Our laser-welding research group wants to see the vapour cavity inside a metal sample while it is being welded. We need an X-ray welding inspection gantry for our shielded laser room.

1. Quantity: one rig, with no series to follow (1 a year).
2. Samples: metal strips 100 mm long, 40 mm high and 1 to 15 mm thick, up to 0.5 kg, welded along the upper edge and X-rayed through their thickness.
3. Weld speed: up to 36 m/min, constant over the full 100 mm.
4. Pictures: at least 8,000 a second. The field at the sample must be adjustable from 18 mm square to 6 mm square, and its centre must reach 15 mm below the weld surface.
5. Laser: our 4 kW fibre laser. Focus height must be adjustable by 80 mm either way.
6. X-rays: our generator gives 10 to 225 kV and 3 mA through a heavy cable.
7. Room: 2.2 m across by 2.1 m deep, measured across and along the weld. The ceiling is 2,370 mm above the floor. Both take anchors, but the ceiling may carry only 150 kg. Total mass: 400 kg at most.
8. Services: four shielding gases, air and cooling water arrive from behind, under the ceiling, and are set by hand on the rig. The room's fan draws 0.02 bar on a 200 mm duct to EN 1506.
9. Conditions: spatter, metal fume and scattered X-rays.
10. Safety: IEC 60204-1. With the door open, nothing may move faster than 15 mm/s.
11. Cost: at most €80,000 for mechanics, drives and cabling, without X-ray source, laser optics and camera.
12. Making: we use a general machine shop with turning, milling, sheet-metal work, welding and finishing. It can buy in castings, extrusions, mouldings, printed parts, forgings, circuit boards and catalogue components.

**Design reasoning**

**What has to move, and how fast**

36 m/min is 600 mm/s, so a 100 mm weld lasts 0.17 s. Either the sample moves, or the laser, X-ray source and camera move together. The second group weighs about 75 kg and must stay aligned. A sample carriage with its sample weighs about 6.5 kg. The sample moves, and everything that looks at it stands still during the weld.

**Getting the field of view**

A flat-panel detector is far too slow for 8,000 pictures a second. I use a scintillator with 1 µs decay, a telecentric lens, a gated intensifier, a zoom relay and a camera that takes 10,000 pictures a second.

The 80 mm screen window holds a square of 57 mm. The focal spot sits 40 mm from the weld. Between its limit switches, the detector stands 111 to 395 mm from the spot, so magnification runs from 2.8 to 9.9 and the field from 20 to 5.7 mm. With the spot at 60 mm, a 6 mm field would need the screen at about 565 mm instead of 377, and less than half the X-rays would reach each picture.

The vice has to stay under these rays. With the beam 15 mm below the weld surface, the lower edge of an 18 mm field falls 9 mm in every 40. A vice wall as high as the jaws, with a 16 mm knob on its screw, would shade about 4 mm of the field. So the wall on the detector's side ends 4 mm below the jaws, and the M5 screw has a socket for a loose 2.5 mm key. It presses at a third of the 12 mm grip's height, where the jaw still just bears all the way up. Tightened to 1 N m, it clamps with about 1 kN. At a friction of 0.15 on both faces that holds 300 N, against 19 N when 0.5 kg is stopped at 37 m/s².

**Fitting the tube into 2.2 m**

A tube pointing along the beam takes 700 mm plus 170 mm of straight cable. With the detector side, 1,387 mm from spot to outermost cable, that makes 2,257 mm: too wide. A tube with a side window can lie along the feed instead. I turn it 20° away from the sample's path, which moves its axis 109 mm further out at 300 mm behind the beam. The rig is then about 1.92 m wide and 1.82 m deep.

**Holding the laser**

A floor portal would have to span both X-ray towers, 1,100 mm over their outsides, with its legs in the working space. A column hung from the ceiling leaves the floor free and also carries the gas panels. The price is that any movement between floor and ceiling shifts the focus. That stays open: it must be measured in the room and held against the depth of focus.

**The fast axis**

The feed has a 16 mm ball screw with 20 mm lead, so 600 mm/s is 1,800 rpm. A 10 mm lead would need 3,600 rpm from a 3,000 rpm motor. With a core of about 13 mm and 974 mm between bearings, the screw whirls at 15.4/(2πL²)·√(EI/ρA) = 43 Hz, or 2,600 rpm. The axis is rated at 667 mm/s, 2,000 rpm. A linear motor would bring open magnets under the weld and a drive type of its own, against the cost aim.

Travel is 500 mm. Between the switches, 185 mm remain before and after the weld, so run-up even to 667 mm/s needs only 1.2 m/s². The same run-up brings the sample out in front of the head for changing.

The feed lies on the cross axis. Its motor alone, 6.4 kg at 0.84 m, would put 53 N m of roll on a single rail. Two outrigger rails carry the ends. Their bearers stand on peelable shims and are tightened last, once the slide has drawn the rails parallel.

**Thrust against load**

Thrust is 2π × 0.9 × torque / lead. Masses are estimates.

- Feed: 3.2 N m gives 900 N. Stopping 6.5 kg within 6 mm, at 37 m/s², takes 240 N. Rotor, coupling and screw need several times that again, so such a stop uses nearly all of the 1,800 N peak.
- Sample across: 1.3 N m on 5 mm lead gives 1,400 N for 35 kg moved level.
- Laser focus: 2 N m gives 2,200 N against 98 N.
- Tube lift: 2,200 N against 35 kg, 343 N.
- Detector lift: 2,200 N against 31 kg, 304 N.
- Detector distance: 1,400 N for 25 kg moved level.

The small axes have plenty in hand; one 60 mm flange lets them share couplings and mounts. Ball screws run back under load, so the three upright axes have brakes, as does the feed.

The hardest-worked guide is the detector arm's. At full reach, 25 kg acts about 360 mm from its saddle: 88 N m over runners 66 mm apart, or 1.34 kN each, and 1.46 kN on the worse one with its share of the weight, against a rating of 11.4 kN.

**One channel, four axes**

Feed, cross, focus and arm share a 90 × 86 mm section milled from 6061 bar, with one rail. The arm body falls from 19 kg of bar to under 6 kg, which is wasteful, but four bodies do not pay for an extrusion die. Floor and rail seat are cut in one set-up. The two lifts carry offset loads, so they are 180 mm wide, with two rails and four runners.

Frame, bed, column and ceiling frame are catalogue slotted profile, sawn and drilled: 80 mm in the base, 45 mm elsewhere. Against welded steel this saves mass and fixtures, and the slots take brackets and cables anywhere. Blocks and plates are milled, panels and covers laser-cut. The two tower stands are folded 4 mm steel.

**Living with spatter and fume**

A steel band on magnetic tapes shuts the feed channel and rises through the saddle as it passes. The other axes have cover strips. Exchangeable 1 mm aluminium sheets, which X-rays pass, guard the tube's window and the scintillator. A hood beside the weld leads through a spark screen and corrugated steel hose into a 100 mm duct that widens to 200. A stainless lance ends 15 mm from the weld with the shielding gas.

**Cables and hoses**

Motor, encoder and switch cables gather in connector hubs; conduits lead from those on the base and the detector arm to two floor boxes, while the drive cabinet plugs straight into the column's hub. Loops at the tube, detector arm, head and feed give the travel. The laser fibre runs unbroken through a split clamp at the ceiling.

**Assembly and service**

Each axis is built and dowelled on the bench. Then come the lower frame, cross axis, outriggers, bed, feed, upper beams, towers, tube, detector arm and imaging chain. The column is built aside and hung complete; duct and cables follow. Grease points are reached from outside, except one hole of the detector lift, which its stand covers. The scintillator stays held while its guard is changed.

**Check against the brief**

- Quantity: met; one rig needs drilling jigs, but no moulds or dies.
- Samples: met. The vice opens to 16 mm.
- Weld speed: met, 40 m/min; how constant it stays over the weld is to be tested.
- Pictures: rate met, 10,000 a second. Field met, 20 to 5.7 mm. Depth met: with its centre 15 mm below the surface, an 18 mm field just clears the vice. The beam's centre reaches 17 mm at the limit switch, where the vice shades about 1 mm at the lower edge of such a field. Contrast is to be tested.
- Laser focus: met, 92 mm either way between switches.
- X-rays: met; the tube takes 10 to 225 kV and 3 mA.
- Room: met, 1.92 of 2.2 m across and 1.82 of 2.1 m deep. The anchor plates end at 2,370 mm.
- Mass: 340 of 400 kg in all and about 120 of 150 kg on the ceiling; within limits, but both estimates to be weighed.
- Services: connections met; fume capture to be tested.
- Conditions: band, covers and guards face the spatter. X-rays that pass the scintillator also reach lens, intensifier and camera, which have no shield; picture noise and their life are to be tested. Lead glass behind the scintillator must be sized before release.
- Safety: drives are limited to 10 mm/s with the door open, where 15 is allowed. That, the stop functions, and earthing and insulation to IEC 60204-1 are to be tested. The feed should stop in about 6 mm, or 23 mm on its brake alone.
- Cost: not costed, so open; the parts must be priced against the €80,000. Catalogue profile, the shared channel and shared motor mounts serve it.
- Making: met; the shop mills, turns, folds and welds, and buys in profile, circuit boards and catalogue parts.

Weak spots:

- Three pairs of travels overlap, and only the safety controller keeps them apart, by as little as 4 mm. How far the axes run on after it trips must be worked out.
- At its stop pin, the vice clears the tube's steady by 3.8 mm, or 0.8 mm with the pin's facing squeezed flat.
- A key left in the vice's screw could strike the scintillator's guard; the search of the room has to find it. A key holder with a switch that blocks the feed is still to be added.
- If the focus motor pushes a stop at its 4.4 kN peak, the two front M5 screws under its bearing block see about 4.8 kN each. Their class and preload must be settled for that, or the torque limited.
- The detector arm rides on one rail; its sag and twist at full reach are to be measured.

design.py (build123d, millimetres) builds the pieces and their assembly, and ends with product, the parts list, where each made piece names the folder of its shop programs. Its other words: bodies: what moves as one, the first standing still; joins: how the copies of a body hold; joints: a tree, each at 0 in the pose drawn; stops: copies that meet at the end of a range; couples: gears, screws, belts and cables; cables: drawn only; order: each copy with the way it comes from, and how far; show: about six seconds of the product at work; stands: false if it is held, hung or bolted down; mounted: what a wall, door or bench holds; bends: pressed aside as the other moves; yearly: how many are made in a year; spec: the ratings, loads, sizes and flows of such a product; drives: what moves each axis; tools: tool points with their payload. Part 1 of 5:

FILE: design.py
"""High-speed X-ray gantry for laser welding. x: the X-ray beam, y: the weld feed, z: up."""
import math
from collections import namedtuple

from build123d import *


UP, DOWN, RIGHT, LEFT, BACK, FRONT = (0, 0, 1), (0, 0, -1), (1, 0, 0), (-1, 0, 0), (0, 1, 0), (0, -1, 0)
CUT = Mode.SUBTRACT
ROOT_HALF = math.sqrt(0.5)

# ---------------------------------------------------------------- holes and hole patterns
CLEARANCE = {3: 3.4, 4: 4.5, 5: 5.5, 6: 6.6, 8: 9, 12: 13.5}
TAP_DRILL = {3: 2.5, 4: 3.3, 5: 4.2, 6: 5, 8: 6.8, 12: 10.2}
PITCH = {3: 0.5, 4: 0.7, 5: 0.8, 6: 1, 8: 1.25, 12: 1.75}
COUNTERBORE = {4: 7.5, 5: 9.5, 6: 11, 8: 13.75}
Bore = namedtuple("Bore", "at along d depth through thread thread_depth head sink fine reamed", defaults=(True, 0, 0, 0, 0, 0, False))  # fine: a pitch other than the coarse one
DOWEL_D, DOWEL_L = 4, 20  # ISO 2338, m6


def clear(m, points, along, depth, sink=0):
    """Through holes for screws of size m, counterbored to the depth sink."""
    return [Bore(p, along, CLEARANCE[m], depth, head=COUNTERBORE[m] if sink else 0, sink=sink) for p in points]


def tapped(m, points, along, depth, through=0):
    """Threads of this depth: blind, or with the core drilled through a piece so thick."""
    return [Bore(p, along, TAP_DRILL[m], through or depth + 2.5 * PITCH[m], bool(through), m, depth) for p in points]


def reamed(points, along, through=0, d=DOWEL_D):
    """H7 holes for dowels: blind for half a dowel, or through a piece so thick."""
    return [Bore(p, along, d, through or DOWEL_L / 2 + 1, bool(through), reamed=True) for p in points]


def grid(xs, ys, zs):
    """Every combination of the given x, y and z; each is a number or several."""
    xs, ys, zs = (v if isinstance(v, (list, tuple)) else [v] for v in (xs, ys, zs))
    return [(x, y, z) for x in xs for y in ys for z in zs]


def pair(half, middle=0):
    return [middle - half, middle + half]


def row(count, pitch, middle=0):
    return [middle + pitch * (k - (count - 1) / 2) for k in range(count)]


def frame(origin, z, x=None):
    return Plane(origin, x_dir=x, z_dir=z).location


def spot(place, x=0, y=0, z=0):
    return (place * Pos(x, y, z)).position


def heading(place, way):
    return spot(place, *way) - place.position


# ---------------------------------------------------------------- sizes: slotted profiles, slot 10
SLOT_OPEN, SLOT_LIP, SLOT_WIDE, SLOT_DEEP, SLOT_FLOOR = 10.3, 4.5, 20, 11, 14.4  # lips and voids differ a little from maker to maker
PROFILE_R, CORE_D, INSERT_D, INSERT_L = 3, TAP_DRILL[12], 12, 15  # the cores of slot 10 profile take M12; a steel insert brings that to M8
Section = namedtuple("Section", "cell nx ny")
P80X80, P45X45, P45X90, P180X45 = Section(40, 2, 2), Section(45, 1, 1), Section(45, 1, 2), Section(45, 4, 1)
Profile = namedtuple("Profile", "section length holes")
HEAVY, LIGHT = 80, 45


def cores(section):
    return [(x, y) for x in row(section.nx, section.cell) for y in row(section.ny, section.cell)]


def end_taps(points, length, ends=(0, 1)):
    """Threads for the inserts in a profile's core bores."""
    return [hole for end in ends for hole in tapped(INSERT_D, [(x, y, end * length) for x, y in points], DOWN if end else UP, INSERT_L)]


def slot_bolts(points, along, width, either_side=False):
    """Holes across a profile, given on its middle plane, for M8 screws whose heads sit on a slot's floor."""
    ways = [Vector(along), -Vector(along)][:1 + either_side]
    return [hole for way in ways for hole in clear(8, [tuple(Vector(p) - way * width / 2) for p in points], tuple(way), width, SLOT_DEEP)]


# ---------------------------------------------------------------- sizes: base frame and gantry bed
FRAME_X, FRAME_FRONT, BEAM_LENGTH = 215, -540, 960  # beams' middles; where they start; between the posts
FRAME_LOW, FRAME_TOP, CAP_T = 60, 380, 4
DECK = FRAME_LOW + HEAVY  # top of the lower beams
INNER_SLOT, OUTER_SLOT = pair(20, FRAME_X)
MID_POST_Y, CROSS_MEMBER_Z = -130, 225
DIAGONAL, OTHER_DIAGONAL = [(-20, -20), (20, 20)], [(20, -20), (-20, 20)]
POST_LENGTH, MID_POST_LENGTH, CROSS_LENGTH = FRAME_TOP - CAP_T - FRAME_LOW, FRAME_TOP - HEAVY - DECK, 2 * FRAME_X - HEAVY
BEAM_LEVELS = [FRAME_LOW + HEAVY / 2, FRAME_TOP - HEAVY / 2]
POST_BEAM_BOLTS = [(a, 0, z + b - FRAME_LOW) for z in BEAM_LEVELS for a, b in DIAGONAL]
POST_CROSS_BOLTS = [(0, a, CROSS_MEMBER_Z + b - FRAME_LOW) for a, b in DIAGONAL]
BEAM_POST_BOLTS = slot_bolts([(a, 0, MID_POST_Y - FRAME_FRONT + b) for a, b in DIAGONAL], FRONT, HEAVY)
CORNER_POST = Profile(P80X80, POST_LENGTH, slot_bolts(POST_BEAM_BOLTS, BACK, HEAVY, True) + slot_bolts(POST_CROSS_BOLTS, RIGHT, HEAVY, True)
                      + end_taps(OTHER_DIAGONAL, POST_LENGTH, [0]))
LONG_BEAM = Profile(P80X80, BEAM_LENGTH, BEAM_POST_BOLTS + end_taps(OTHER_DIAGONAL, BEAM_LENGTH))
MID_POST = Profile(P80X80, MID_POST_LENGTH, end_taps(DIAGONAL, MID_POST_LENGTH, [0]) + end_taps(OTHER_DIAGONAL, MID_POST_LENGTH, [1]))
CROSS_MEMBER = Profile(P80X80, CROSS_LENGTH, end_taps(DIAGONAL, CROSS_LENGTH))
FOOT_PLATE_T, FOOT_HIGH, FOOT_ANCHOR = 15, 28, 60
FOOT_PLATE_SCREWS = clear(8, [(-a, b, 0) for a, b in DIAGONAL], UP, FOOT_PLATE_T, 8)
FOOT_PLATE_HOLES = FOOT_PLATE_SCREWS + tapped(12, [(0, 0, 0)], UP, FOOT_PLATE_T, FOOT_PLATE_T)

BED_LEFT, BED_LENGTH, BED_Y, BED_W, RISER_LENGTH = -525, 1125, 177.5, 180, 76
BED_TOP, BED_SLOTS = DECK + RISER_LENGTH + LIGHT, row(4, LIGHT)
OUTER_CORES = [(BED_SLOTS[0], 0), (BED_SLOTS[3], 0)]
BED_BOLTS = slot_bolts(grid(BED_SLOTS[::3], 0, pair(OUTER_SLOT, -BED_LEFT)), FRONT, LIGHT)
GANTRY_BED = Profile(P180X45, BED_LENGTH, BED_BOLTS + end_taps(OUTER_CORES, BED_LENGTH))
BED_RISER = Profile(P45X90, RISER_LENGTH, [])
RISER_BOLT = clear(8, [(0, LIGHT / 2, RISER_LENGTH)], DOWN, RISER_LENGTH)  # it passes through a core

# Flat and folded sheet: the flat middle, its cut holes (x, y, d), its drilled holes, its flanges. Bends have an inner radius of one thickness.
Sheet = namedtuple("Sheet", "w h t cuts holes flanges", defaults=((), (), ()))
CORNER_R = 2  # corners of flat sheets
Flange = namedtuple("Flange", "side outline cuts up", defaults=((), 1))  # side: degrees from +x; points: along the edge, and out from the bend


def cuts(d, xs, ys):
    return [(x, y, d) for x, y, _ in grid(xs, ys, 0)]


def strip(width, height, corner=3, middle=0):
    """A flange with its free corners cut off."""
    side = [(width / 2, 0), (width / 2, height - corner), (width / 2 - corner, height)]
    return [(middle + s, out) for s, out in [(-width / 2, 0), *side, *[(-s, out) for s, out in side[:0:-1]]]]


def screw_holes(sheet, m):
    """The cut holes of a sheet that take screws of size m."""
    return clear(m, [(x, y, sheet.t) for x, y, d in sheet.cuts if d == CLEARANCE[m]], DOWN, sheet.t)


HUB_EARS, HUB_REACH, HUB_HIGH, HUB_PITCH, HUB_SOCKETS = 60, 70, 104, 24, 16  # connector hub
HUB_OUTLET = frame((0, -HUB_REACH, 40), FRONT)
HUB_SCREWS = clear(8, grid(pair(HUB_EARS), 0, 6), DOWN, 6)
BED_END_DROP, BED_HUB_DROP = 24, 25
BED_END = Sheet(BED_W, 100, 12, cuts(9, BED_SLOTS[::3], BED_END_DROP), tapped(8, grid(pair(HUB_EARS), -BED_HUB_DROP, 12), DOWN, 12, 12))

# ---------------------------------------------------------------- sizes: the drive that all six axes share
# z runs along the screw from its shoulder; the thread lies above 0 and the motor below.
SCREW_D, JOURNAL_D, JOURNAL_L, END_D, TAIL_JOURNAL = 16, 12, 36, 10, 11
NUT_D, NUT_L, NUT_FLANGE, NUT_FLATS, NUT_FLANGE_T, NUT_PCD = 28, 40, 48, 40, 10, 38  # DIN 69051 form B
FEED_NUT_L = 47  # the nut for the long lead
NUT_BOLT = NUT_PCD / 2 * ROOT_HALF
NUT_TAPS = tapped(5, grid(pair(NUT_BOLT), pair(NUT_BOLT), 0), UP, 11.5)
FIXED_D, FIXED_W, FLOAT_D, FLOAT_W = 28, 16, 26, 8  # a pair of 7001 bearings; a 6000 bearing
HEAD_BACK, HEAD_FACE, SHOULDER_D, TAIL_T, TAIL_BORE = -18, 4, 23, 15, 12
HEAD_T = HEAD_FACE - HEAD_BACK
SPACER_D, SPACER_BORE, SPACER_L = 17, 12.1, 8
# The housing's spigot presses the outer rings by BEARING_NIP. A pair is up to 0.5 narrower than its name, so each is measured and gets its shim, 0.2 to 0.7.
BEARING_NIP, BEARING_SHIM = 0.03, 0.2
CLAMP_SPIGOT_H = -HEAD_BACK - FIXED_W - BEARING_SHIM + BEARING_NIP
LEAD_IN, SPIGOT_PLAY, SPIGOT_H, PILOT_DEEP, FLANGE_R = 0.5, 0.1, 2, 4, 4
BUFFER_D, BUFFER_L, BUFFER_Y = 12, 20, 26.5
STOP_PIN_FLATS, STOP_PIN_GRIP = 10, (6, 14)
COUPLING_ROOM, WINDOW_W = 46, 14
Coupling = namedtuple("Coupling", "d hub star deep window")  # deep, window: its room in the housing
SIZE_14, SIZE_19 = Coupling(30, 11, 13, 54, 38), Coupling(40, 17, 16, 62, 46)
Drive = namedtuple("Drive", "flange pilot circle shaft shaft_l screw ear relief housing housing_w plate_t plate_r coupling")
SMALL = Drive(flange=60, pilot=50, circle=70, shaft=14, shaft_l=30, screw=5, ear=6, relief=240, housing=60, housing_w=60, plate_t=14, plate_r=4, coupling=SIZE_14)
LARGE = Drive(flange=96, pilot=80, circle=100, shaft=19, shaft_l=40, screw=6, ear=10, relief=40, housing=105, housing_w=70, plate_t=15, plate_r=12, coupling=SIZE_19)
Motor = namedtuple("Motor", "name drive length plugs torque brake")  # plugs: 1 point to the flange, -1 away from it
SERVO = Motor("Servo", SMALL, 150, -1, 1.3, False)
BRAKE_SERVO = Motor("Brake servo", SMALL, 240, 1, 2, True)
FEED_SERVO = Motor("Feed servo", LARGE, 260, 1, 3.2, True)
SOCKET_X, SOCKET_OUT, SOCKET_BACK, SOCKET_L, PLUG_L = 11, 18, 50, 24, 55


def tie_points(drive, z):
    half = drive.circle / 2 * ROOT_HALF
    return grid(pair(half), pair(half), z)


def motor_face(drive):
    return HEAD_BACK - drive.housing - drive.plate_t


def coupling_middle(drive):
    return motor_face(drive) + drive.shaft_l + drive.coupling.star / 2


def tie_holes(drive, thickness):
    return clear(drive.screw, tie_points(drive, -thickness), UP, thickness)


# A small motor shares its four screws with plate and housing; the feed motor has screws of its own.
HOUSING_HOLES, MOTOR_PLATE_HOLES = tie_holes(SMALL, SMALL.housing), tie_holes(SMALL, SMALL.plate_t)
FEED_HOUSING_HOLES = ([Bore(p, UP, 0, 0, head=8, sink=SIZE_19.deep) for p in tie_points(SMALL, -LARGE.housing)]
                      + clear(SMALL.screw, tie_points(SMALL, 0), DOWN, LARGE.housing - SIZE_19.deep))
FEED_PLATE_SCREWS = clear(SMALL.screw, tie_points(SMALL, -LARGE.plate_t), UP, LARGE.plate_t, 10)
FEED_PLATE_HOLES = FEED_PLATE_SCREWS + tapped(LARGE.screw, tie_points(LARGE, -LARGE.plate_t), UP, LARGE.plate_t, LARGE.plate_t)


# ---------------------------------------------------------------- sizes: guides and modules, inside
RAIL_W, RAIL_H, RAIL_WAIST, RAIL_PITCH, RAIL_SINK = 15, 15, 11, 60, 5.3
RUNNER_H, RUNNER_W, RUNNER_L, RUNNER_STEEL, RUNNER_BX, RUNNER_BY = 24, 47, 61.4, 39.4, 30, 38
BODY_W, BODY_H, BODY_FLOOR, BODY_INSIDE, RAIL_SEAT, SEAT_W, AXIS_Z = 90, 86, 14, 62, 11, 15.2, 54
BOTTOM_SLOT, LOW_SLOT, HIGH_SLOT, SWITCH_Z = 22.5, 22.5, 67.5, 45
BLOCK_W, COVER_Z, COVER_T, GLIDE_T = 61, 96, 1.5, 0.8
STOP_T, STOP_ROWS, BEARING_ROWS = 30, [6, 24], [5, 17]  # screws under the blocks, back from the buffer's seat
CARRIAGE_L, NUT_BLOCK_W, SADDLE_Z, SADDLE_T, MODULE_H = 140, 60, 87, 13, 100
STRIP_WAY, STRIP_WAY_DEEP, SCREW_WAY = 69, 5, 18
GREASE_WAY, GREASE_PORT, GREASE_DROP, GREASE_Z, FLOOR_DOWEL = 4, 3, 5, 4.5, 12.5
RUNNER_AT, SADDLE_TAP_X, SADDLE_TAP_Y = pair(33), 50, 39.5
END_SCREW_Y, END_SCREW_Z = 38.5, [6.5, 45]
TOWER_W, TOWER_FLOOR, TOWER_WALL, TOWER_SIDE, TOWER_AXIS_Z, TOWER_RAIL, TOWER_COVER_Z, TOWER_H = 180, 15, 7.5, 38, 37, 58, 70, 75
TOWER_CARRIAGE_L, TOWER_RUNNER_AT, TOWER_COVER_W, TOWER_SWITCH_Z, TOWER_SEAT = 200, pair(69), 130, 31, 1
TOWER_BLOCK_L, TOWER_BLOCK_Z = 45, (19, 58)
TOWER_TAP_X, TOWER_TAP_Y = 69, 78.5
TOWER_CARRIAGE_W, SIDE_SCREW_Z = TOWER_W - 2, 24
SWITCH_REACH, JUNCTION_OFF, JUNCTION_L = 14, 22.5, 40


class Slide(namedtuple("Slide", "label travel pose motor lead start stop spacer tail overrun", defaults=(5, HEAD_FACE, HEAD_FACE, 0, 0, 8))):
    """One axis, measured along its screw. pose: travel used from the motor's end; start: the body's end; stop: the first buffer's seat; spacer: under a tower's buffers;
    tail: under the last buffer alone; overrun: from a limit switch to its buffer."""
    half = property(lambda s: (TOWER_CARRIAGE_L if s.spacer else CARRIAGE_L) / 2)
    first = property(lambda s: s.stop + s.spacer + BUFFER_L + s.half)
    middle = property(lambda s: s.first + s.travel / 2)
    carriage = property(lambda s: s.first + s.pose)
    end = property(lambda s: 2 * s.middle - s.stop + s.tail)
    rail = property(lambda s: s.end - s.tail - s.stop - 10)
    rail_holes = property(lambda s: row(int((s.rail - 12) // RAIL_PITCH) + 1, RAIL_PITCH))
    flag = property(lambda s: TOWER_RUNNER_AT[1] + RUNNER_STEEL / 2 if s.spacer else s.half)  # the edge that the switches see: a runner's, or the nut block's
    sensed = property(lambda s: round(s.travel / 2 + s.flag - s.overrun))
    junction = property(lambda s: s.middle - (60 if s.lead > 5 else 0))
    switches = property(lambda s: [s.middle - s.sensed, s.middle + s.sensed, s.middle + s.sensed - 45])


FEED = Slide("Feed", 500, 180, FEED_SERVO, lead=20, stop=234, tail=60, overrun=15)
CROSS = Slide("Cross", 100, 88, SERVO, start=-246, overrun=5)
FOCUS = Slide("Focus", 200, 100, BRAKE_SERVO, start=-336)
ARM = Slide("Arm", 300, 20, SERVO, start=-420)
TUBE_LIFT = Slide("Tube lift", 200, 180, BRAKE_SERVO, spacer=60)
DETECTOR_LIFT = Slide("Detector lift", 200, 180, BRAKE_SERVO, spacer=20)
STAND_FOOT = Sheet(TOWER_W, BED_W, 10, cuts(9, pair(45), BED_SLOTS[:2]))
STAND_H, STAND_ROWS, STAND_BOLT_X = 350, row(3, 125, 10), 35
STAND = Sheet(144, STAND_H, 4, cuts(9, pair(STAND_BOLT_X), STAND_ROWS), flanges=[
    Flange(0, [(-STAND_H / 2, 0), (STAND_H / 2, 0), (STAND_H / 2, 24), (-STAND_H / 2, 84)]),
    Flange(180, [(-STAND_H / 2, 0), (STAND_H / 2, 0), (STAND_H / 2, 84), (-STAND_H / 2, 24)])])
SIDE_SCREWS, SENSOR_BACK, SENSOR_RISE, SENSOR_BOLT = row(9, 60), 42, 37, 16
SIDE_PLATE = Sheet(TUBE_LIFT.end - TUBE_LIFT.start, TOWER_COVER_Z, 2, cuts(CLEARANCE[4], SIDE_SCREWS, TOWER_COVER_Z / 2 - SIDE_SCREW_Z))


def switch_taps(slide, y, z, wall):
    """M8 x 1 for the two limit switches and the reference switch."""
    return [Bore((x, y, z), FRONT if y > 0 else BACK, 7, wall, True, 8, wall, fine=1) for x in slide.switches]


def rail_taps(slide):
    ys, z = (pair(TOWER_RAIL), TOWER_FLOOR) if slide.spacer else (0, RAIL_SEAT)
    return tapped(4, grid([slide.middle + x for x in slide.rail_holes], ys, z), DOWN, z, z)


def floor_screws(slide):
    rows = [slide.stop - back for back in (STOP_ROWS if slide is FEED else BEARING_ROWS)]
    return clear(5, grid(rows, pair(BOTTOM_SLOT), SLOT_DEEP), UP, BODY_FLOOR - SLOT_DEEP)


def head_dowels(slide):
    """In the body, for the fixed bearing's plate or block."""
    if slide.start < HEAD_FACE:
        return reamed(grid(HEAD_FACE - HEAD_T / 2, pair(FLOOR_DOWEL), BODY_FLOOR), DOWN, BODY_FLOOR)
    return [h._replace(at=(slide.start, *h.at[1:]), along=RIGHT) for h in tail_dowels(slide)]


def tail_dowels(slide):
    return reamed(grid(slide.end, pair(TOWER_RAIL), TOWER_FLOOR / 2) if slide.spacer else grid(slide.end, pair(END_SCREW_Y), AXIS_Z), LEFT)


def body_holes(slide):
    under_slot = LOW_SLOT - SLOT_WIDE / 2
    sensor = tapped(5, grid(pair(SENSOR_BOLT, slide.end - SENSOR_BACK), SENSOR_RISE, 0), UP, under_slot, under_slot) if slide is ARM else []
    return (tapped(5, grid(slide.start, pair(END_SCREW_Y), END_SCREW_Z), RIGHT, 13) + tapped(5, grid(slide.end, pair(END_SCREW_Y), END_SCREW_Z), LEFT, 13)
            + switch_taps(slide, BODY_W / 2, SWITCH_Z, (BODY_W - BODY_INSIDE) / 2) + floor_screws(slide) + head_dowels(slide) + tail_dowels(slide) + sensor)


TOWER_END_Y = [-75, -42, 42, 75]


def tower_holes(slide):
    stand = [slide.end + TAIL_T - STAND_H / 2 - h for h in STAND_ROWS]
    side = tapped(4, grid([slide.middle + x for x in SIDE_SCREWS], TOWER_W / 2, SIDE_SCREW_Z), FRONT, TOWER_WALL, TOWER_WALL) if slide is TUBE_LIFT else []
    grease = clear(6, grid([slide.start + x for x in (40, 160)], 0, 0), UP, TOWER_FLOOR + TOWER_SEAT)  # a grease gun's needle reaches the screw here
    return (tapped(6, grid(slide.start, TOWER_END_Y, TOWER_FLOOR / 2), RIGHT, 14) + tapped(6, grid(slide.end, TOWER_END_Y, TOWER_FLOOR / 2), LEFT, 14)
            + switch_taps(slide, -TOWER_W / 2, TOWER_SWITCH_Z, TOWER_WALL) + tapped(5, [(slide.middle, -TOWER_W / 2, TOWER_SWITCH_Z - JUNCTION_OFF)], BACK, 12)
            + tapped(8, grid(stand, pair(STAND_BOLT_X), 0), UP, TOWER_FLOOR + TOWER_SEAT, TOWER_FLOOR + TOWER_SEAT) + head_dowels(slide) + tail_dowels(slide) + side + grease)


COVER_SCREW, TOWER_COVER_SCREW, COVER_END = 18, 50, TAIL_T / 2


def cover(slide):
    length = slide.end + TAIL_T - HEAD_BACK
    width, screw = (TOWER_COVER_W, TOWER_COVER_SCREW) if slide.spacer else (BLOCK_W, COVER_SCREW)
    return Sheet(length, width, COVER_T, cuts(CLEARANCE[3], pair(length / 2 - COVER_END), pair(screw)))


# The feed axis lies under the weld. A steel band on two magnetic tapes shuts its channel; under the table it rises through the saddle.
BAND_W, BAND_T, TAPE_T, BAND_RAMP, BAND_PLAY = 68, 0.15, 0.6, 50, 0.25
BAND_Z, BAND_TOP = BODY_H + TAPE_T, MODULE_H - STRIP_WAY_DEEP + GLIDE_T
BAND_ENDS = [HEAD_BACK + COVER_END, FEED.end + COVER_END]
BAND_CLAMP = Sheet(TAIL_T - 1, BAND_W, 2, cuts(CLEARANCE[3], 0, pair(COVER_SCREW)))
BAND_GUIDE_L, BAND_GUIDE_W = 60, 100
BAND_GUIDE_SCREWS = clear(4, grid((CARRIAGE_L + BAND_GUIDE_L) / 2, pair(42), SADDLE_Z), UP, SADDLE_T, 5)

# Blocks and plates across the screw have their origin on its axis.
BLOCK_Y, PLATE_Y, TOWER_PLATE_Y = (BODY_FLOOR - AXIS_Z, COVER_Z - AXIS_Z), (-AXIS_Z, COVER_Z - AXIS_Z), (-TOWER_AXIS_Z, TOWER_COVER_Z - TOWER_AXIS_Z)
END_ROWS = [z - AXIS_Z for z in END_SCREW_Z]
FEED_PLATE_Y, STOP_Y = (-AXIS_Z, BAND_Z - AXIS_Z), (BLOCK_Y[0], BODY_H - AXIS_Z)
PLATE_DOWELS, TOWER_DOWELS = (pair(END_SCREW_Y), 0), (pair(TOWER_RAIL), TOWER_FLOOR / 2 - TOWER_AXIS_Z)
HEAD_BUFFER = tapped(4, [(0, BUFFER_Y, HEAD_FACE)], DOWN, 10)
TAIL_BUFFER = tapped(4, [(0, BUFFER_Y, 0)], UP, TAIL_T, TAIL_T)
BEARING_BLOCK_HOLES = (tapped(5, tie_points(SMALL, HEAD_BACK), UP, 13, HEAD_T) + HEAD_BUFFER + tapped(3, grid(pair(COVER_SCREW), BLOCK_Y[1], HEAD_BACK + COVER_END), FRONT, 8)
                       + tapped(5, grid(pair(BOTTOM_SLOT), BLOCK_Y[0], [HEAD_FACE - back for back in BEARING_ROWS]), BACK, 8.5)
                       + reamed(grid(pair(FLOOR_DOWEL), BLOCK_Y[0], HEAD_FACE - HEAD_T / 2), BACK))
FEED_HEAD_SCREWS = clear(5, grid(pair(END_SCREW_Y), END_ROWS, HEAD_BACK), UP, HEAD_T, 12)
FEED_HEAD_HOLES = (FEED_HEAD_SCREWS + tapped(5, tie_points(SMALL, HEAD_BACK), UP, 13, HEAD_T) + reamed(grid(*PLATE_DOWELS, HEAD_BACK), UP, HEAD_T)
                   + tapped(3, grid(pair(COVER_SCREW), FEED_PLATE_Y[1], HEAD_BACK + COVER_END), FRONT, 8))
TAIL_SCREWS = clear(5, grid(pair(END_SCREW_Y), END_ROWS, TAIL_T), DOWN, TAIL_T, 6)
TAIL_PLATE_HOLES, FEED_TAIL_HOLES = (TAIL_SCREWS + TAIL_BUFFER + reamed(grid(*PLATE_DOWELS, 0), UP, TAIL_T) + tapped(3, grid(pair(COVER_SCREW), top, COVER_END), FRONT, 8)
                                     for _, top in (PLATE_Y, FEED_PLATE_Y))
STOP_ARCH = 22
STOP_BLOCK_HOLES = tapped(4, [(0, BUFFER_Y, STOP_T)], DOWN, 10) + tapped(5, grid(pair(BOTTOM_SLOT), BLOCK_Y[0], [STOP_T - back for back in STOP_ROWS]), BACK, 8.5)
END_CAP = Sheet(BODY_W, BODY_H, 3, cuts(CLEARANCE[5], pair(END_SCREW_Y), [z - BODY_H / 2 for z in END_SCREW_Z]))
TOWER_HEAD_SCREWS = clear(6, grid(TOWER_END_Y, TOWER_FLOOR / 2 - TOWER_AXIS_Z, HEAD_BACK), UP, HEAD_T, 13)
TOWER_HEAD_HOLES = (TOWER_HEAD_SCREWS + tapped(5, tie_points(SMALL, HEAD_BACK), UP, 13, HEAD_T) + HEAD_BUFFER
                    + tapped(3, grid(pair(TOWER_COVER_SCREW), TOWER_PLATE_Y[1], HEAD_BACK + COVER_END), FRONT, 8) + reamed(grid(*TOWER_DOWELS, HEAD_BACK), UP, HEAD_T))
TOWER_TAIL_SCREWS = clear(6, grid(TOWER_END_Y, TOWER_FLOOR / 2 - TOWER_AXIS_Z, TAIL_T), DOWN, TAIL_T, 7)
TOWER_TAIL_HOLES = TOWER_TAIL_SCREWS + TAIL_BUFFER + tapped(3, grid(pair(TOWER_COVER_SCREW), TOWER_PLATE_Y[1], COVER_END), FRONT, 8) + reamed(grid(*TOWER_DOWELS, 0), UP, TAIL_T)

RUNNER_TOP, TOWER_RUNNER_TOP = RAIL_SEAT + RUNNER_H, TOWER_FLOOR + RUNNER_H
RUNNER_ROWS = [x for middle in RUNNER_AT for x in pair(RUNNER_BX / 2, middle)]
NUT_BLOCK_Y = (RUNNER_TOP - AXIS_Z, SADDLE_Z - AXIS_Z)
NUT_BLOCK_HOLES = (NUT_TAPS + [Bore((0, 0, 0), UP, SCREW_WAY, CARRIAGE_L), Bore((0, NUT_BLOCK_Y[1], CARRIAGE_L / 2), FRONT, GREASE_DROP, SADDLE_Z - RUNNER_TOP)]
                   + clear(5, grid(pair(RUNNER_BY / 2), NUT_BLOCK_Y[1], [CARRIAGE_L / 2 + x for x in RUNNER_ROWS]), FRONT, SADDLE_Z - RUNNER_TOP))
SADDLE_SCREWS = clear(5, grid(RUNNER_ROWS, pair(RUNNER_BY / 2), SADDLE_T - STRIP_WAY_DEEP), DOWN, SADDLE_T - STRIP_WAY_DEEP, 5.5)
# Grease goes from a nipple in the saddle's side down through the nut block, to the screw and on to the rail between the runners.
NIPPLE = frame((0, BODY_W / 2, GREASE_Z), BACK, RIGHT)
GREASE_HOLES = tapped(6, [tuple(NIPPLE.position)], FRONT, 6) + [Bore(tuple(NIPPLE.position), FRONT, GREASE_WAY, BODY_W / 2 + GREASE_WAY, False), Bore((0, 0, 0), UP, GREASE_PORT, GREASE_Z, False)]
SADDLE_HOLES = SADDLE_SCREWS + GREASE_HOLES + tapped(6, grid(pair(SADDLE_TAP_X), pair(SADDLE_TAP_Y), SADDLE_T), DOWN, SADDLE_T, SADDLE_T)
TOWER_BLOCK_Y, TOWER_BLOCK_BOLTS = [z - TOWER_AXIS_Z for z in TOWER_BLOCK_Z], (12, 23)
TOWER_BLOCK_HOLES = NUT_TAPS + tapped(6, grid(pair(TOWER_BLOCK_BOLTS[1]), TOWER_BLOCK_Y[1], pair(TOWER_BLOCK_BOLTS[0], TOWER_BLOCK_L / 2)), FRONT, 14)
TOWER_CARRIAGE_T, NUT_WAY, NUT_WAY_DEEP, TOWER_WAY, TOWER_WAY_DEEP = TOWER_H - TOWER_RUNNER_TOP, 62, TOWER_BLOCK_Z[1] - TOWER_RUNNER_TOP, 134, 6
TOWER_WEB = TOWER_CARRIAGE_T - TOWER_WAY_DEEP
TOWER_RUNNER_SCREWS = clear(5, grid([x for m in TOWER_RUNNER_AT for x in pair(RUNNER_BX / 2, m)], [y for m in pair(TOWER_RAIL) for y in pair(RUNNER_BY / 2, m)], TOWER_CARRIAGE_T),
                            DOWN, TOWER_CARRIAGE_T, 23)
TOWER_BLOCK_SCREWS = clear(6, grid(pair(TOWER_BLOCK_BOLTS[0]), pair(TOWER_BLOCK_BOLTS[1]), TOWER_WEB), DOWN, TOWER_WEB - NUT_WAY_DEEP, 6.5)
TOWER_CARRIAGE_HOLES = TOWER_RUNNER_SCREWS + TOWER_BLOCK_SCREWS + tapped(8, grid(pair(TOWER_TAP_X), pair(TOWER_TAP_Y), TOWER_CARRIAGE_T), DOWN, 18)

# Clamp bars hook into a module's lower slots.
CLAMP_Y, CLAMP_H, CLAMP_OUT, CLAMP_IN, CLAMP_NOSE, CLAMP_HEEL, CLAMP_RELIEF, CLAMP_L = 55, 25, 16, 9.7, 14, 5, 0.5, 40
CLAMP_LEDGE = LOW_SLOT - SLOT_OPEN / 2

# ---------------------------------------------------------------- sizes: sample axes
BEAM_Z = 550
FEED_X, FEED_Z = -20, 270
# The bearers stand on shims, which are peeled until the shoes lie level with the cross table. Their screws are tightened last, when the slide has drawn their rails parallel.
BEARER_Y, BEARER_L, BEARER_W, BEARER_H, BEARER_LIP, BEARER_SHIM, OUTRIGGER_L = [-480, 320], 420, 25, 89, 1, 1, 220
OUTRIGGER_Z = DECK + BEARER_SHIM + BEARER_H
OUTRIGGER_HOLES = row(4, RAIL_PITCH)
BEARER_SCREWS = clear(8, grid(pair(INNER_SLOT), 0, BEARER_H), DOWN, BEARER_H)
BEARER_HOLES = BEARER_SCREWS + tapped(4, grid(OUTRIGGER_HOLES, 0, BEARER_H), DOWN, 12)
SHOE_L, SHOE_W, SHOE_T = 142, 56, FEED_Z - OUTRIGGER_Z - RUNNER_H
SHOE_SCREWS = clear(5, grid(pair(RUNNER_BX / 2), pair(RUNNER_BY / 2), SHOE_T), DOWN, SHOE_T, 7)
SHOE_HOLES = SHOE_SCREWS + tapped(8, grid(pair(CLAMP_Y), 0, SHOE_T), DOWN, SHOE_T, SHOE_T)
CROSS_OFFSET, CROSS_TABLE_X, CROSS_TABLE_W, CROSS_TABLE_T = 115, (-70, 186), 100, FEED_Z - DECK - MODULE_H


def saddle_screws(thickness, middle=0):
    """Counterbored holes by which a plate is screwed to a saddle with M6 x 16."""
    return clear(6, grid(pair(SADDLE_TAP_X, middle), pair(SADDLE_TAP_Y), thickness), DOWN, thickness, thickness - 5)


CROSS_TABLE_HOLES = saddle_screws(CROSS_TABLE_T) + tapped(8, grid(pair(CLAMP_Y, CROSS_OFFSET), 0, CROSS_TABLE_T), DOWN, 14)
FEED_CLAMP_MIDDLE, FEED_CLAMP_L = sum(BEARER_Y) / 2, BEARER_Y[1] - BEARER_Y[0] + 36
CLAMP_HOLES = clear(8, [(0, 0, CLAMP_H)], DOWN, CLAMP_H)
FEED_CLAMP_HOLES = clear(8, grid(pair(BEARER_Y[1] - FEED_CLAMP_MIDDLE) + pair(FEED_CLAMP_MIDDLE), 0, CLAMP_H), DOWN, CLAMP_H)
TRAY_L, TRAY_Y, TRAY_DROP, TRAY_SCREWS = 840, -100, 27, row(4, 260)
SPATTER_TRAY = Sheet(50, TRAY_L, 2, flanges=[Flange(180, strip(TRAY_L, 36), cuts(CLEARANCE[5], TRAY_SCREWS, TRAY_DROP)), Flange(0, strip(TRAY_L, 15))])
SHIELD_DROP, SHIELD_LEG, SHIELD_NOTCH = 13, 20, pair(JUNCTION_L / 2 + 4, FEED.junction - FEED.middle - TRAY_Y)
SHIELD_SCREWS = row(4, 250)
SWITCH_SHIELD = Sheet(50, TRAY_L, 2, flanges=[  # over the feed's switches and their cables; notched for the junction
    Flange(0, strip(TRAY_L, SHIELD_LEG)[:4] + [(SHIELD_NOTCH[1], SHIELD_LEG), (SHIELD_NOTCH[1], 2), (SHIELD_NOTCH[0], 2), (SHIELD_NOTCH[0], SHIELD_LEG)] + strip(TRAY_L, SHIELD_LEG)[4:],
           cuts(CLEARANCE[5], SHIELD_SCREWS, SHIELD_DROP), up=-1), Flange(180, strip(TRAY_L, 7), up=-1)])
TABLE_L, TABLE_W, TABLE_T = 260, 110, 12
VICE_RISER_L, VICE_RISER_W, VICE_RISER_H, VICE_RISER_STEP, VICE_BOLT = 86, 80, 60, (60, 28), 28
SAMPLE_L, SAMPLE_H, SAMPLE_T = 100, 40, 6
VICE_L, VICE_H, FIXED_JAW, VICE_WALL, VICE_GAP, VICE_DEEP, JAW_T, JAW_POCKET = 80, 85, 5, 10, 24, 12, 8, 6
VICE_Y = (SAMPLE_T / 2 - VICE_GAP - VICE_WALL, SAMPLE_T / 2 + FIXED_JAW)
WELD = Vector(FEED_X, 0, FEED_Z + MODULE_H + TABLE_T + VICE_RISER_H + VICE_H - VICE_DEEP + SAMPLE_H)
# The vice's screw, from its tip. Two pins in the jaw lie in the groove of its pilot, so that the jaw follows it both ways
VICE_THREAD, VICE_PILOT, VICE_NECK, VICE_GROOVE, VICE_THREAD_Z, VICE_KEY, VICE_KEY_DEEP = 5, 4, 3, (2, 4.5), (6.5, 30), 2.5, 5
VICE_LOW = 4  # the wall toward the detector ends so far below the jaws, and the screw lies half as far below their middle
JAW_PIN_D, JAW_PIN_X = 2, 2.6
JAW_PINS = reamed(grid(pair(JAW_PIN_X), VICE_DEEP / 2, JAW_T - JAW_POCKET + sum(VICE_GROOVE) / 2), FRONT, VICE_DEEP, JAW_PIN_D)
VICE_BOLTS = clear(8, grid(pair(VICE_BOLT), 0, 0), UP, TABLE_T, 8.5)
TABLE_HOLES = saddle_screws(TABLE_T) + VICE_BOLTS + tapped(4, [(end * h.at[0], h.at[1], 0) for h in BAND_GUIDE_SCREWS for end in (-1, 1)], UP, TABLE_T, TABLE_T)
VICE_RISER_HOLES = clear(8, grid(pair(VICE_BOLT), 0, VICE_RISER_H), DOWN, VICE_RISER_H)
VICE_HOLES = tapped(8, grid(pair(VICE_BOLT), 0, 0), UP, 19) + tapped(VICE_THREAD, grid(0, VICE_Y[0], VICE_H - (VICE_DEEP + VICE_LOW) / 2), BACK, VICE_WALL, VICE_WALL)
JAW_HOLES = [Bore((0, -VICE_LOW / 2, JAW_T), DOWN, VICE_PILOT + 0.2, JAW_POCKET, False)] + JAW_PINS

# ---------------------------------------------------------------- sizes: X-ray tube and imaging chain
TUBE_TOWER_X, DETECTOR_TOWER_X, TOWER_BACK = -435, 485, 10
MOUNT_T = 15
BARREL_D, RING_W, RING_T, RING_H, RING_GAP, RING_BOLT, RING_EAR = 110, 140, 30, 80, 0.5, 62.5, 40
RING_RELIEF = 10  # one corner of a ring saddle's foot is bevelled, so that it passes the saddle on which the detector arm slides
RING_MOUNTS = clear(8, grid([0, HIGH_SLOT - LOW_SLOT], RING_GAP, 0), BACK, RING_H - RING_GAP, RING_H - RING_GAP - 10)
RING_SADDLE_HOLES = RING_MOUNTS + tapped(6, grid(pair(RING_BOLT), RING_GAP, 0), BACK, 13)
RING_CAP_HOLES = clear(6, grid(pair(RING_BOLT), -RING_EAR, 0), BACK, RING_EAR - RING_GAP)
RING_CAP_SIDE = [(RING_W / 2, -RING_GAP), (RING_W / 2, -RING_EAR), (53, -RING_EAR), (27, -66)]


def carriage_height(slide):
    return BED_TOP + STAND_FOOT.t + TAIL_T + slide.end - slide.carriage


# The tube lies level and slants back from its focal spot; its side window looks along x. Along it: z; downward: y.
SPOT_X, TUBE_SLANT, NOSE_D, TUBE_L, TUBE_RINGS, PUMP_AT = -60, 20, 44, 700, [450, 590], 520
TUBE = Pos(SPOT_X, 0, BEAM_Z) * Rot(0, 0, TUBE_SLANT) * frame((0, 0, 0), BACK, RIGHT)
TUBE_ARM_START, TUBE_ARM_L, TUBE_ARM_BOLTS = 36, 384, [335, 395]
TUBE_ARM = Profile(P45X45, TUBE_ARM_L, end_taps([(0, 0)], TUBE_ARM_L, [0]))
TUBE_ARM_DROP, WINDOW_OUT = RING_H - LIGHT / 2, 17
# The steady is a slit collar, thin toward the sample. It is clamped on the nose first, and then screwed to the arm's end.
STEADY_X, STEADY_TOP, STEADY_T, STEADY_SLIT, STEADY_BOLT = (-36, 26), -28, 12, 3, -29
STEADY = TUBE * Pos(0, 0, TUBE_ARM_START - STEADY_T)
STEADY_MOUNT = clear(8, [(0, TUBE_ARM_DROP, 0)], UP, STEADY_T)
STEADY_CLAMP = clear(5, [(STEADY_BOLT, STEADY_TOP, STEADY_T / 2)], BACK, -STEADY_TOP - STEADY_SLIT / 2)
STEADY_TAPS = tapped(3, grid(pair(17), STEADY_TOP, STEADY_T / 2), BACK, 7)
STEADY_HOLES = STEADY_MOUNT + STEADY_CLAMP + STEADY_TAPS + tapped(5, [(STEADY_BOLT, STEADY_SLIT / 2, STEADY_T / 2)], BACK, 17)
# An exchangeable aluminium apron hangs from the steady, just in front of the beryllium window
APRON_W, APRON_L, APRON_H, APRON_T, APRON_GAP = 48, 56, 40, 1, 0.5
APRON_AT = Vector(SPOT_X + WINDOW_OUT + APRON_GAP - APRON_T - APRON_W / 2, 13, BEAM_Z - STEADY_TOP)
WINDOW_GUARD = Sheet(APRON_W, APRON_L, APRON_T, [(*tuple(spot(STEADY, *h.at) - APRON_AT)[:2], CLEARANCE[3]) for h in STEADY_TAPS], flanges=[Flange(0, strip(APRON_L, APRON_H), up=-1)])
SHELF_T, GUSSET_X, GUSSET_L, GUSSET_H = 20, 45, 220, 105
SHELF_AT = Vector(TUBE_TOWER_X, BED_Y + TOWER_BACK + TOWER_H + MOUNT_T, BEAM_Z - RING_H - SHELF_T)
SHELF_OUTLINE = [(-90, 0), (305, 0), (305, 140), (235, 320), (95, 320), (-90, 60)]
SHELF_EDGE_X, GUSSET_FOOT_Y, GUSSET_BACK_Z = row(3, 60), [50, 150], [30, 80]
SHELF_ARM_SCREWS = clear(8, [tuple(spot(TUBE, 0, RING_H + SHELF_T, z) - SHELF_AT) for z in TUBE_ARM_BOLTS], UP, SHELF_T)
SHELF_GUSSET_SCREWS = clear(8, grid(GUSSET_X, GUSSET_FOOT_Y, 0), UP, SHELF_T)
SHELF_HOLES = (SHELF_ARM_SCREWS + SHELF_GUSSET_SCREWS + tapped(8, grid(SHELF_EDGE_X, 0, SHELF_T / 2), BACK, 22)
               + tapped(8, [tuple(spot(TUBE, h.at[0], RING_H, z) - SHELF_AT) for z in TUBE_RINGS for h in RING_MOUNTS], DOWN, SHELF_T, SHELF_T))
GUSSET_OUTLINE = [(0, 0), (GUSSET_L, 0), (GUSSET_L, 15), (30, GUSSET_H), (0, GUSSET_H)]
GUSSET_HOLES = tapped(8, grid(GUSSET_FOOT_Y, 0, MOUNT_T / 2), BACK, 18) + tapped(8, grid(0, GUSSET_BACK_Z, MOUNT_T / 2), RIGHT, 22)
# Plates on the tower carriages: x points down, as the screw does.
CARRIAGE_SCREWS = clear(8, grid(pair(TOWER_TAP_X), pair(TOWER_TAP_Y), MOUNT_T), DOWN, MOUNT_T, 9)
SHELF_DROP = carriage_height(TUBE_LIFT) - BEAM_Z + RING_H
TUBE_PLATE_SCREWS = clear(8, grid(SHELF_DROP + SHELF_T / 2, SHELF_EDGE_X, 0) + grid([SHELF_DROP - z for z in GUSSET_BACK_Z], -GUSSET_X, 0), UP, MOUNT_T, 9)
TUBE_PLATE_HOLES = CARRIAGE_SCREWS + TUBE_PLATE_SCREWS
ARM_Z = BEAM_Z + RING_H + BODY_W / 2
ARM_RISE = ARM_Z - carriage_height(DETECTOR_LIFT)
ARM_PLATE_X = (-ARM_RISE - 48, 85)
ARM_PLATE_SCREWS = clear(6, grid(pair(SADDLE_TAP_Y, -ARM_RISE), pair(SADDLE_TAP_X), 0), UP, MOUNT_T, MOUNT_T - 5)
ARM_PLATE_HOLES = CARRIAGE_SCREWS + ARM_PLATE_SCREWS
SCREEN_X, LENS_TUBE_X, INTENSIFIER_X, RELAY_X, CAMERA_X, CAMERA_L, CAMERA_W, OPTIC_RINGS, ARM_HUB_X = 60, 75, 370, 540, 690, 200, 120, [160, 440], 945
SCREEN_W, SCREEN_Y, SCREEN_T, SCREEN_WINDOW, SCINTILLATOR_D, SCINTILLATOR_T, LENS_BOLT, GUARD_BOLT = 140, (-95, 110), 20, 80, 90, 2, 35.5, 50
LENS_PLAY, CUSHION_T, CUSHION_ROOM = 0.2, 2, 1.4  # a foam ring presses the scintillator against a retaining ring, which is sunk under the guard
RETAINER_D, RETAINER_T, RETAINER_DEEP, RETAINER_BOLT_R = 108, 1, 3, 50
RETAINER_BOLTS = [(RETAINER_BOLT_R * math.cos(math.radians(a)), RETAINER_BOLT_R * math.sin(math.radians(a))) for a in range(0, 360, 90)]
RETAINER_SCREWS = clear(3, [(x, y, RETAINER_T) for x, y in RETAINER_BOLTS], DOWN, RETAINER_T)
SCREEN_RECESS = RETAINER_DEEP + SCINTILLATOR_T + CUSHION_ROOM
# A light-tight tube keeps the screen at the lens's working distance. To focus, it is slid up to 5 either way on the lens, and clamped in its ring
WORKING_DISTANCE, LENS_D, LENS_GRIP, FOCUS_ROOM, LENS_TUBE_BORE = 115, 100, 30, 5, 90
LENS_X = SCREEN_X + RETAINER_DEEP + SCINTILLATOR_T + WORKING_DISTANCE
LENS_TUBE_L = LENS_X + LENS_GRIP - LENS_TUBE_X
LENS_TUBE_HOLES = tapped(4, grid(pair(LENS_BOLT), pair(LENS_BOLT), 0), UP, 14)
SCREEN_SCREWS = clear(4, grid(pair(LENS_BOLT), pair(LENS_BOLT), 0), UP, LENS_TUBE_X - SCREEN_X, RETAINER_DEEP + 4.5)
SCREEN_HOLES = SCREEN_SCREWS + tapped(3, grid(pair(GUARD_BOLT), pair(GUARD_BOLT), 0), UP, 9) + tapped(3, [(x, y, RETAINER_DEEP) for x, y in RETAINER_BOLTS], UP, 7)
SPATTER_GUARD = Sheet(136, 136, 1, cuts(CLEARANCE[3], pair(GUARD_BOLT), pair(GUARD_BOLT)))
CAMERA_PLATE_X, CAMERA_PLATE_Y, CAMERA_PLATE_T, CAMERA_BOLTS = (-70, 170), (-30, 60), RING_H - CAMERA_W / 2, [40, 140]
CAMERA_SCREWS = clear(6, grid(CAMERA_BOLTS, 0, CAMERA_PLATE_T), DOWN, CAMERA_PLATE_T, 9)
CAMERA_MOUNTS = clear(8, grid([-55, -20], HIGH_SLOT - LOW_SLOT, 0), UP, CAMERA_PLATE_T, 10)
CAMERA_PLATE_HOLES = CAMERA_SCREWS + CAMERA_MOUNTS

# ---------------------------------------------------------------- sizes: column and ceiling frame
COLUMN_X, COLUMN_FRONT, COLUMN_DEEP, COLUMN_LOW, COLUMN_TOP = -165, -290, 180, 1000, 2260
PANEL_W, PANEL_H, PANEL_T, PANEL_RECESS, PANEL_EDGE = 360, 335, 3, 4, (10, 13)
UPRIGHT_X, COLUMN_Y = pair((PANEL_W + LIGHT) / 2, COLUMN_X), COLUMN_FRONT + COLUMN_DEEP / 2
COLUMN_SLOTS = row(4, LIGHT, COLUMN_Y)
FRONT_RUNGS, REAR_RUNGS = [COLUMN_LOW + LIGHT / 2 + k * (PANEL_H + LIGHT) for k in range(4)], [1080, 1715, 2000]
RUNGS = [(COLUMN_SLOTS[0], z) for z in FRONT_RUNGS] + [(COLUMN_SLOTS[2], z) for z in REAR_RUNGS]
RUNG_BOLTS = [(y - COLUMN_Y, 0, z - COLUMN_LOW) for y, z in RUNGS]
UPRIGHT = Profile(P180X45, COLUMN_TOP - COLUMN_LOW, slot_bolts(RUNG_BOLTS, BACK, LIGHT, True) + end_taps(OUTER_CORES, COLUMN_TOP - COLUMN_LOW, [1]))
RUNG = Profile(P45X45, PANEL_W, end_taps([(0, 0)], PANEL_W))
BRACE_L, CONNECTOR_L, CAST_WALL, BRACKET_R = 630, LIGHT / ROOT_HALF, 6, 92
BRACE = Profile(P45X45, BRACE_L, end_taps([(0, 0)], BRACE_L))
BRACE_SEAT = frame((0.75 * CONNECTOR_L, 0, 0.25 * CONNECTOR_L), (1, 0, 1), BACK)
CONNECTOR_SCREWS = clear(8, [(13, 0, CAST_WALL)], DOWN, CAST_WALL)
BRACKET_SCREWS = clear(8, [(LIGHT, 0, CAST_WALL)], DOWN, CAST_WALL) + clear(8, [(CAST_WALL, 0, LIGHT)], LEFT, CAST_WALL)
CEILING_FRONT, CEILING_L, CEILING_LEFT, CEILING_W, CEILING_TOP = -840, 1410, -440, 1040, COLUMN_TOP + 2 * LIGHT
CEILING_BOLTS = slot_bolts(grid(0, 0, [y - CEILING_FRONT for y in COLUMN_SLOTS[::3]]), FRONT, 2 * LIGHT)
CEILING_BEAM = Profile(P45X90, CEILING_L, CEILING_BOLTS + end_taps(cores(P45X90), CEILING_L))
JOIST_BOLTS = grid(0, row(2, LIGHT), [x - CEILING_LEFT for x in UPRIGHT_X])
CEILING_JOIST = Profile(P45X90, CEILING_W, slot_bolts(JOIST_BOLTS, RIGHT, LIGHT, True))
CEILING_Y = CEILING_FRONT + CEILING_L / 2
JOIST_Y = pair((CEILING_L + LIGHT) / 2, CEILING_Y)
ANCHOR_L, ANCHOR_W, ANCHOR_T = 80, 130, 20
ANCHOR_OUT = 15  # the anchors stand toward the joist's end, so that washer, nut and socket clear the ceiling beam
ANCHOR_SCREWS = clear(8, grid(pair(22), 0, ANCHOR_T), DOWN, ANCHOR_T, 10)
ANCHOR_HOLES = ANCHOR_SCREWS + clear(12, grid(-ANCHOR_OUT, pair(45), ANCHOR_T), DOWN, ANCHOR_T)  # M12 ceiling anchors

# Instruments, from each panel's middle.
FOUR, THREE = row(4, 80), row(3, 80)
LOW_GAUGE, LOW_LABEL, LOW_KNOB, SWITCH_ROWS = 108, 70, 46, row(3, -55, -68)
METER_Y, METER_STUDS, METER_LABEL = 1, 90, -122
TOP_GAUGE, TOP_LABEL, TOP_KNOB = -15, -60, -90
GAUGE_BOLTS = [(25.5 * math.cos(math.radians(a)), 25.5 * math.sin(math.radians(a))) for a in (90, 210, 330)]
PANEL_Z = [z + (PANEL_H + LIGHT) / 2 for z in FRONT_RUNGS[:3]]
PANEL_FIXINGS = cuts(CLEARANCE[5], pair(PANEL_W / 2 - PANEL_EDGE[0]), pair(PANEL_H / 2 - PANEL_EDGE[1]))
PORTS, PORT_BACK = {"in": (-12, -8), "out": (12, -8), "gauge": (0, 10)}, -56  # push-in ports behind regulators and valves
GAUGE_BACK, METER_BACK, SWITCH_BACK = -45, -36, -48


def panel(holes, gauges=()):
    taps = tapped(3, [(x + a, y + b, PANEL_T) for x, y, _ in gauges for a, b in GAUGE_BOLTS], DOWN, PANEL_T, PANEL_T)
    return Sheet(PANEL_W - 1, PANEL_H - 1, PANEL_T, PANEL_FIXINGS + holes + list(gauges), taps)


LOWER_PANEL = panel(cuts(30.5, FOUR, LOW_KNOB) + cuts(22.5, FOUR, SWITCH_ROWS), cuts(41, FOUR, LOW_GAUGE))  # 22.5: IEC 60947-5-1

MIDDLE_PANEL = panel(cuts(12.5, FOUR, pair(METER_STUDS, METER_Y)))
UPPER_PANEL = panel(cuts(30.5, THREE, TOP_KNOB), cuts(41, THREE, TOP_GAUGE))
INFILL_H = CEILING_TOP - FRONT_RUNGS[3] - LIGHT / 2
INFILL_PANEL = Sheet(PANEL_W - 1, INFILL_H - 1, PANEL_T, cuts(CLEARANCE[5], pair(PANEL_W / 2 - PANEL_EDGE[0]), [-68, -24]))
FIXING_FACE = LIGHT / 2 - PANEL_RECESS - PANEL_T
TUBE_LANE, FIBRE_X, BEACON_X = -206, 150, -40  # where the gas tubes rise; where the fibre's clamp and the beacon hang from the rear joist
# Gases and water come from behind, under the ceiling sheet, to unions on the top rear rung, with 300 of free height above them
SUPPLY_X, SUPPLY_Y, SUPPLY_SCREW_Y = [x + PORTS["in"][0] for x in FOUR + THREE], -19, 18
SUPPLY_PLATE = Sheet(320, 80, PANEL_T, cuts(CLEARANCE[5], pair(145), SUPPLY_SCREW_Y) + cuts(14.5, SUPPLY_X, SUPPLY_Y))
CEILING_SHEET = Sheet(PANEL_W + 2 * LIGHT, CEILING_L - 90, PANEL_T, cuts(CLEARANCE[5], pair((PANEL_W + LIGHT) / 2), row(4, 400)))

# The focus slide and the welding head, whose lens has a focal length of 250. Air from its nozzle keeps fume off the protective glass.
RAM_X, RAM_Y, RAM_LOW, RAM_L, FOCUS_SADDLE_Z = -112.5, 5, 774, 510, 1210
HEAD_LOW, HEAD_H, HEAD_X, HEAD_W, HEAD_BOLT_Z, FIBRE_SOCKET = 790, 200, (-50, 35), 74, [40, 160], 370
RAM_BOLTS = slot_bolts(grid(0, row(2, LIGHT), [HEAD_LOW - RAM_LOW + z for z in HEAD_BOLT_Z]), RIGHT, LIGHT)
RAM = Profile(P45X90, RAM_L, RAM_BOLTS)
RAM_PLATE_W = 96
RAM_PLATE_SCREWS = clear(8, grid(pair(45), 0, 0), UP, MOUNT_T, 9)
RAM_PLATE_HOLES = saddle_screws(MOUNT_T) + RAM_PLATE_SCREWS
HEAD_SPACER_W, HEAD_SPACER_L, HEAD_SPACER_T = 90, 230, FEED_X + HEAD_X[0] - RAM_X - LIGHT / 2
HEAD_SPACER_HOLES = clear(8, grid(row(2, LIGHT), [z - HEAD_H / 2 for z in HEAD_BOLT_Z], HEAD_SPACER_T), DOWN, HEAD_SPACER_T)
NOZZLE_THREAD, NOZZLE_THREAD_L, NOZZLE_RELIEF, NOZZLE_D, NOZZLE_COLLAR, NOZZLE_TIP, NOZZLE_L, NOZZLE_BORE = 40, 10, (38, 3), 48, 8, 36, 20, 30  # M40 x 1

# ---------------------------------------------------------------- sizes: fume duct (EN 1506), hand terminal, floor boxes
DUCT_X, DUCT_Y, DUCT_D, MAIN_D, DUCT_WALL, SPIGOT_L = 190, COLUMN_SLOTS[1], 100, 200, 1, 40
PIPE_LOW, PIPE_L, SEAM_PITCH, DAMPER_L, BRANCH_L, REDUCER_L, MAIN_L, PIPE_CLAMPS = 980, 520, 137, 200, 200, 80, 660, [1035, 1625]
CLIP_BOSS, CLIP_GAP = 20, DUCT_X - UPRIGHT_X[1] - LIGHT / 2
HOOD_X, HOOD_Y, HOOD_W, HOOD_H, HOOD_T, HOSE_Z, COLLAR_D, COLLAR_BOLT, HOOD_BOLT = 167, -158, 140, 244, 5, 530, 130, 42, 24
HOOD_MIDDLE = FRAME_TOP + 2 * HOOD_T + HOOD_H / 2
# A lance from the hood brings the shielding gas to the weld: it slopes down along the seam, and ends LANCE_GAP from the beam
LANCE_D, LANCE_WALL, LANCE_BEND, LANCE_Y, LANCE_SLOPE, LANCE_GAP = 8, 1, 24, -112, 30, 15
LANCE_Z = WELD.Z - LANCE_Y * math.tan(math.radians(LANCE_SLOPE))
LANCE_LEGS = (HOOD_X - WELD.X, -LANCE_Y / math.cos(math.radians(LANCE_SLOPE)) - LANCE_GAP)
SPARK_SCREEN_T, HOSE_WALL = 0.5, 0.6
HOOD = Sheet(HOOD_W, HOOD_H, HOOD_T, cuts(DUCT_D, 0, HOSE_Z - HOOD_MIDDLE) + cuts(14.5, HOOD_Y - LANCE_Y, LANCE_Z - HOOD_MIDDLE),
             tapped(4, grid(pair(COLLAR_BOLT), pair(COLLAR_BOLT, HOSE_Z - HOOD_MIDDLE), 0), UP, HOOD_T, HOOD_T), [
    Flange(0, strip(HOOD_H - 10, 35, 10, 5)), Flange(180, strip(HOOD_H - 10, 35, 10, -5)),
    Flange(270, strip(HOOD_W - 8, 45), cuts(9, pair(HOOD_BOLT), INNER_SLOT - HOOD_X - HOOD_T), up=-1)])
PENDANT_OUT, PENDANT_Z, PENDANT_BOLT = 250, 1310, 24
TERMINAL_ARM = Profile(P45X45, PENDANT_OUT + 35, clear(5, grid(LIGHT / 2, 0, pair(PENDANT_BOLT, PENDANT_OUT)), LEFT, LIGHT))
BOX_L, BOX_W, BOX_H, BOX_T, BOX_AT = 380, 300, 150, 1.5, [Pos(1050, -130), Pos(1040, -630)]
INLET_Y, INLET_Z, LID_SCREW_X, LID_SCREW_Z, LID_PLAY = 95, 50, 150, 140, 0.3
BOX_EARTH = (-130, 22)
CLINCH_HOLE, LID_EARTH, POWER_Y, DEVICE_Y = 4.2, (130, -110), -70, 20
BOARD_L, BOARD_W, BOARD_T, BOARD_Z = 150, 80, 1.6, 8
TERMINAL_X, TERMINAL_Y = [-50, -20, 20, 50], 33  # screw terminals along both edges
BOARD_POSTS = [(x, y) for x in row(3, 70) for y in pair(35)]


def tray(length, width, height, floor=(), holes=(), walls=None):
    """A tray of these outer sizes; the walls widen above the corner reliefs."""
    w, h = length - 4 * BOX_T, width - 4 * BOX_T
    flanges = []
    for side in (90, 270, 0, 180):
        half = (w if side % 180 else h) / 2
        edge = [(half - 2, 0), (half + 1, 3), (half + 1, height - 2 * BOX_T)]
        outline = [(-edge[0][0], 0), *edge, *[(-s, up) for s, up in edge[:0:-1]]]
        flanges.append(Flange(side, outline, [(s, up - 2 * BOX_T, d) for s, up, d in (walls or {}).get(side, ())]))
    return Sheet(w, h, BOX_T, floor, holes, flanges)


LID_NUT_HOLES = [Bore(p, FRONT if p[1] > 0 else BACK, CLINCH_HOLE, BOX_T) for p in grid(pair(LID_SCREW_X), pair(BOX_W / 2), LID_SCREW_Z)]
FLOOR_BOX = tray(BOX_L, BOX_W, BOX_H, cuts(9, pair(160), pair(120)), LID_NUT_HOLES + [Bore((x, y, 0), UP, CLINCH_HOLE, BOX_T) for x, y in BOARD_POSTS],
                 {180: [(-INLET_Y, INLET_Z, 50.5), (-BOX_EARTH[0], BOX_EARTH[1], CLEARANCE[5])], 0: cuts(50.5, [INLET_Y, POWER_Y], INLET_Z) + cuts(25.5, DEVICE_Y, INLET_Z)})
LID_OVER, LID_TOP = 2 * (BOX_T + LID_PLAY), BOX_H + 2 * BOX_T
BOX_LID = tray(BOX_L + LID_OVER, BOX_W + LID_OVER, 20, cuts(CLEARANCE[5], *LID_EARTH), walls={side: cuts(CLEARANCE[3], pair(LID_SCREW_X), LID_TOP - LID_SCREW_Z) for side in (90, 270)})
HOSE_BEND = 110
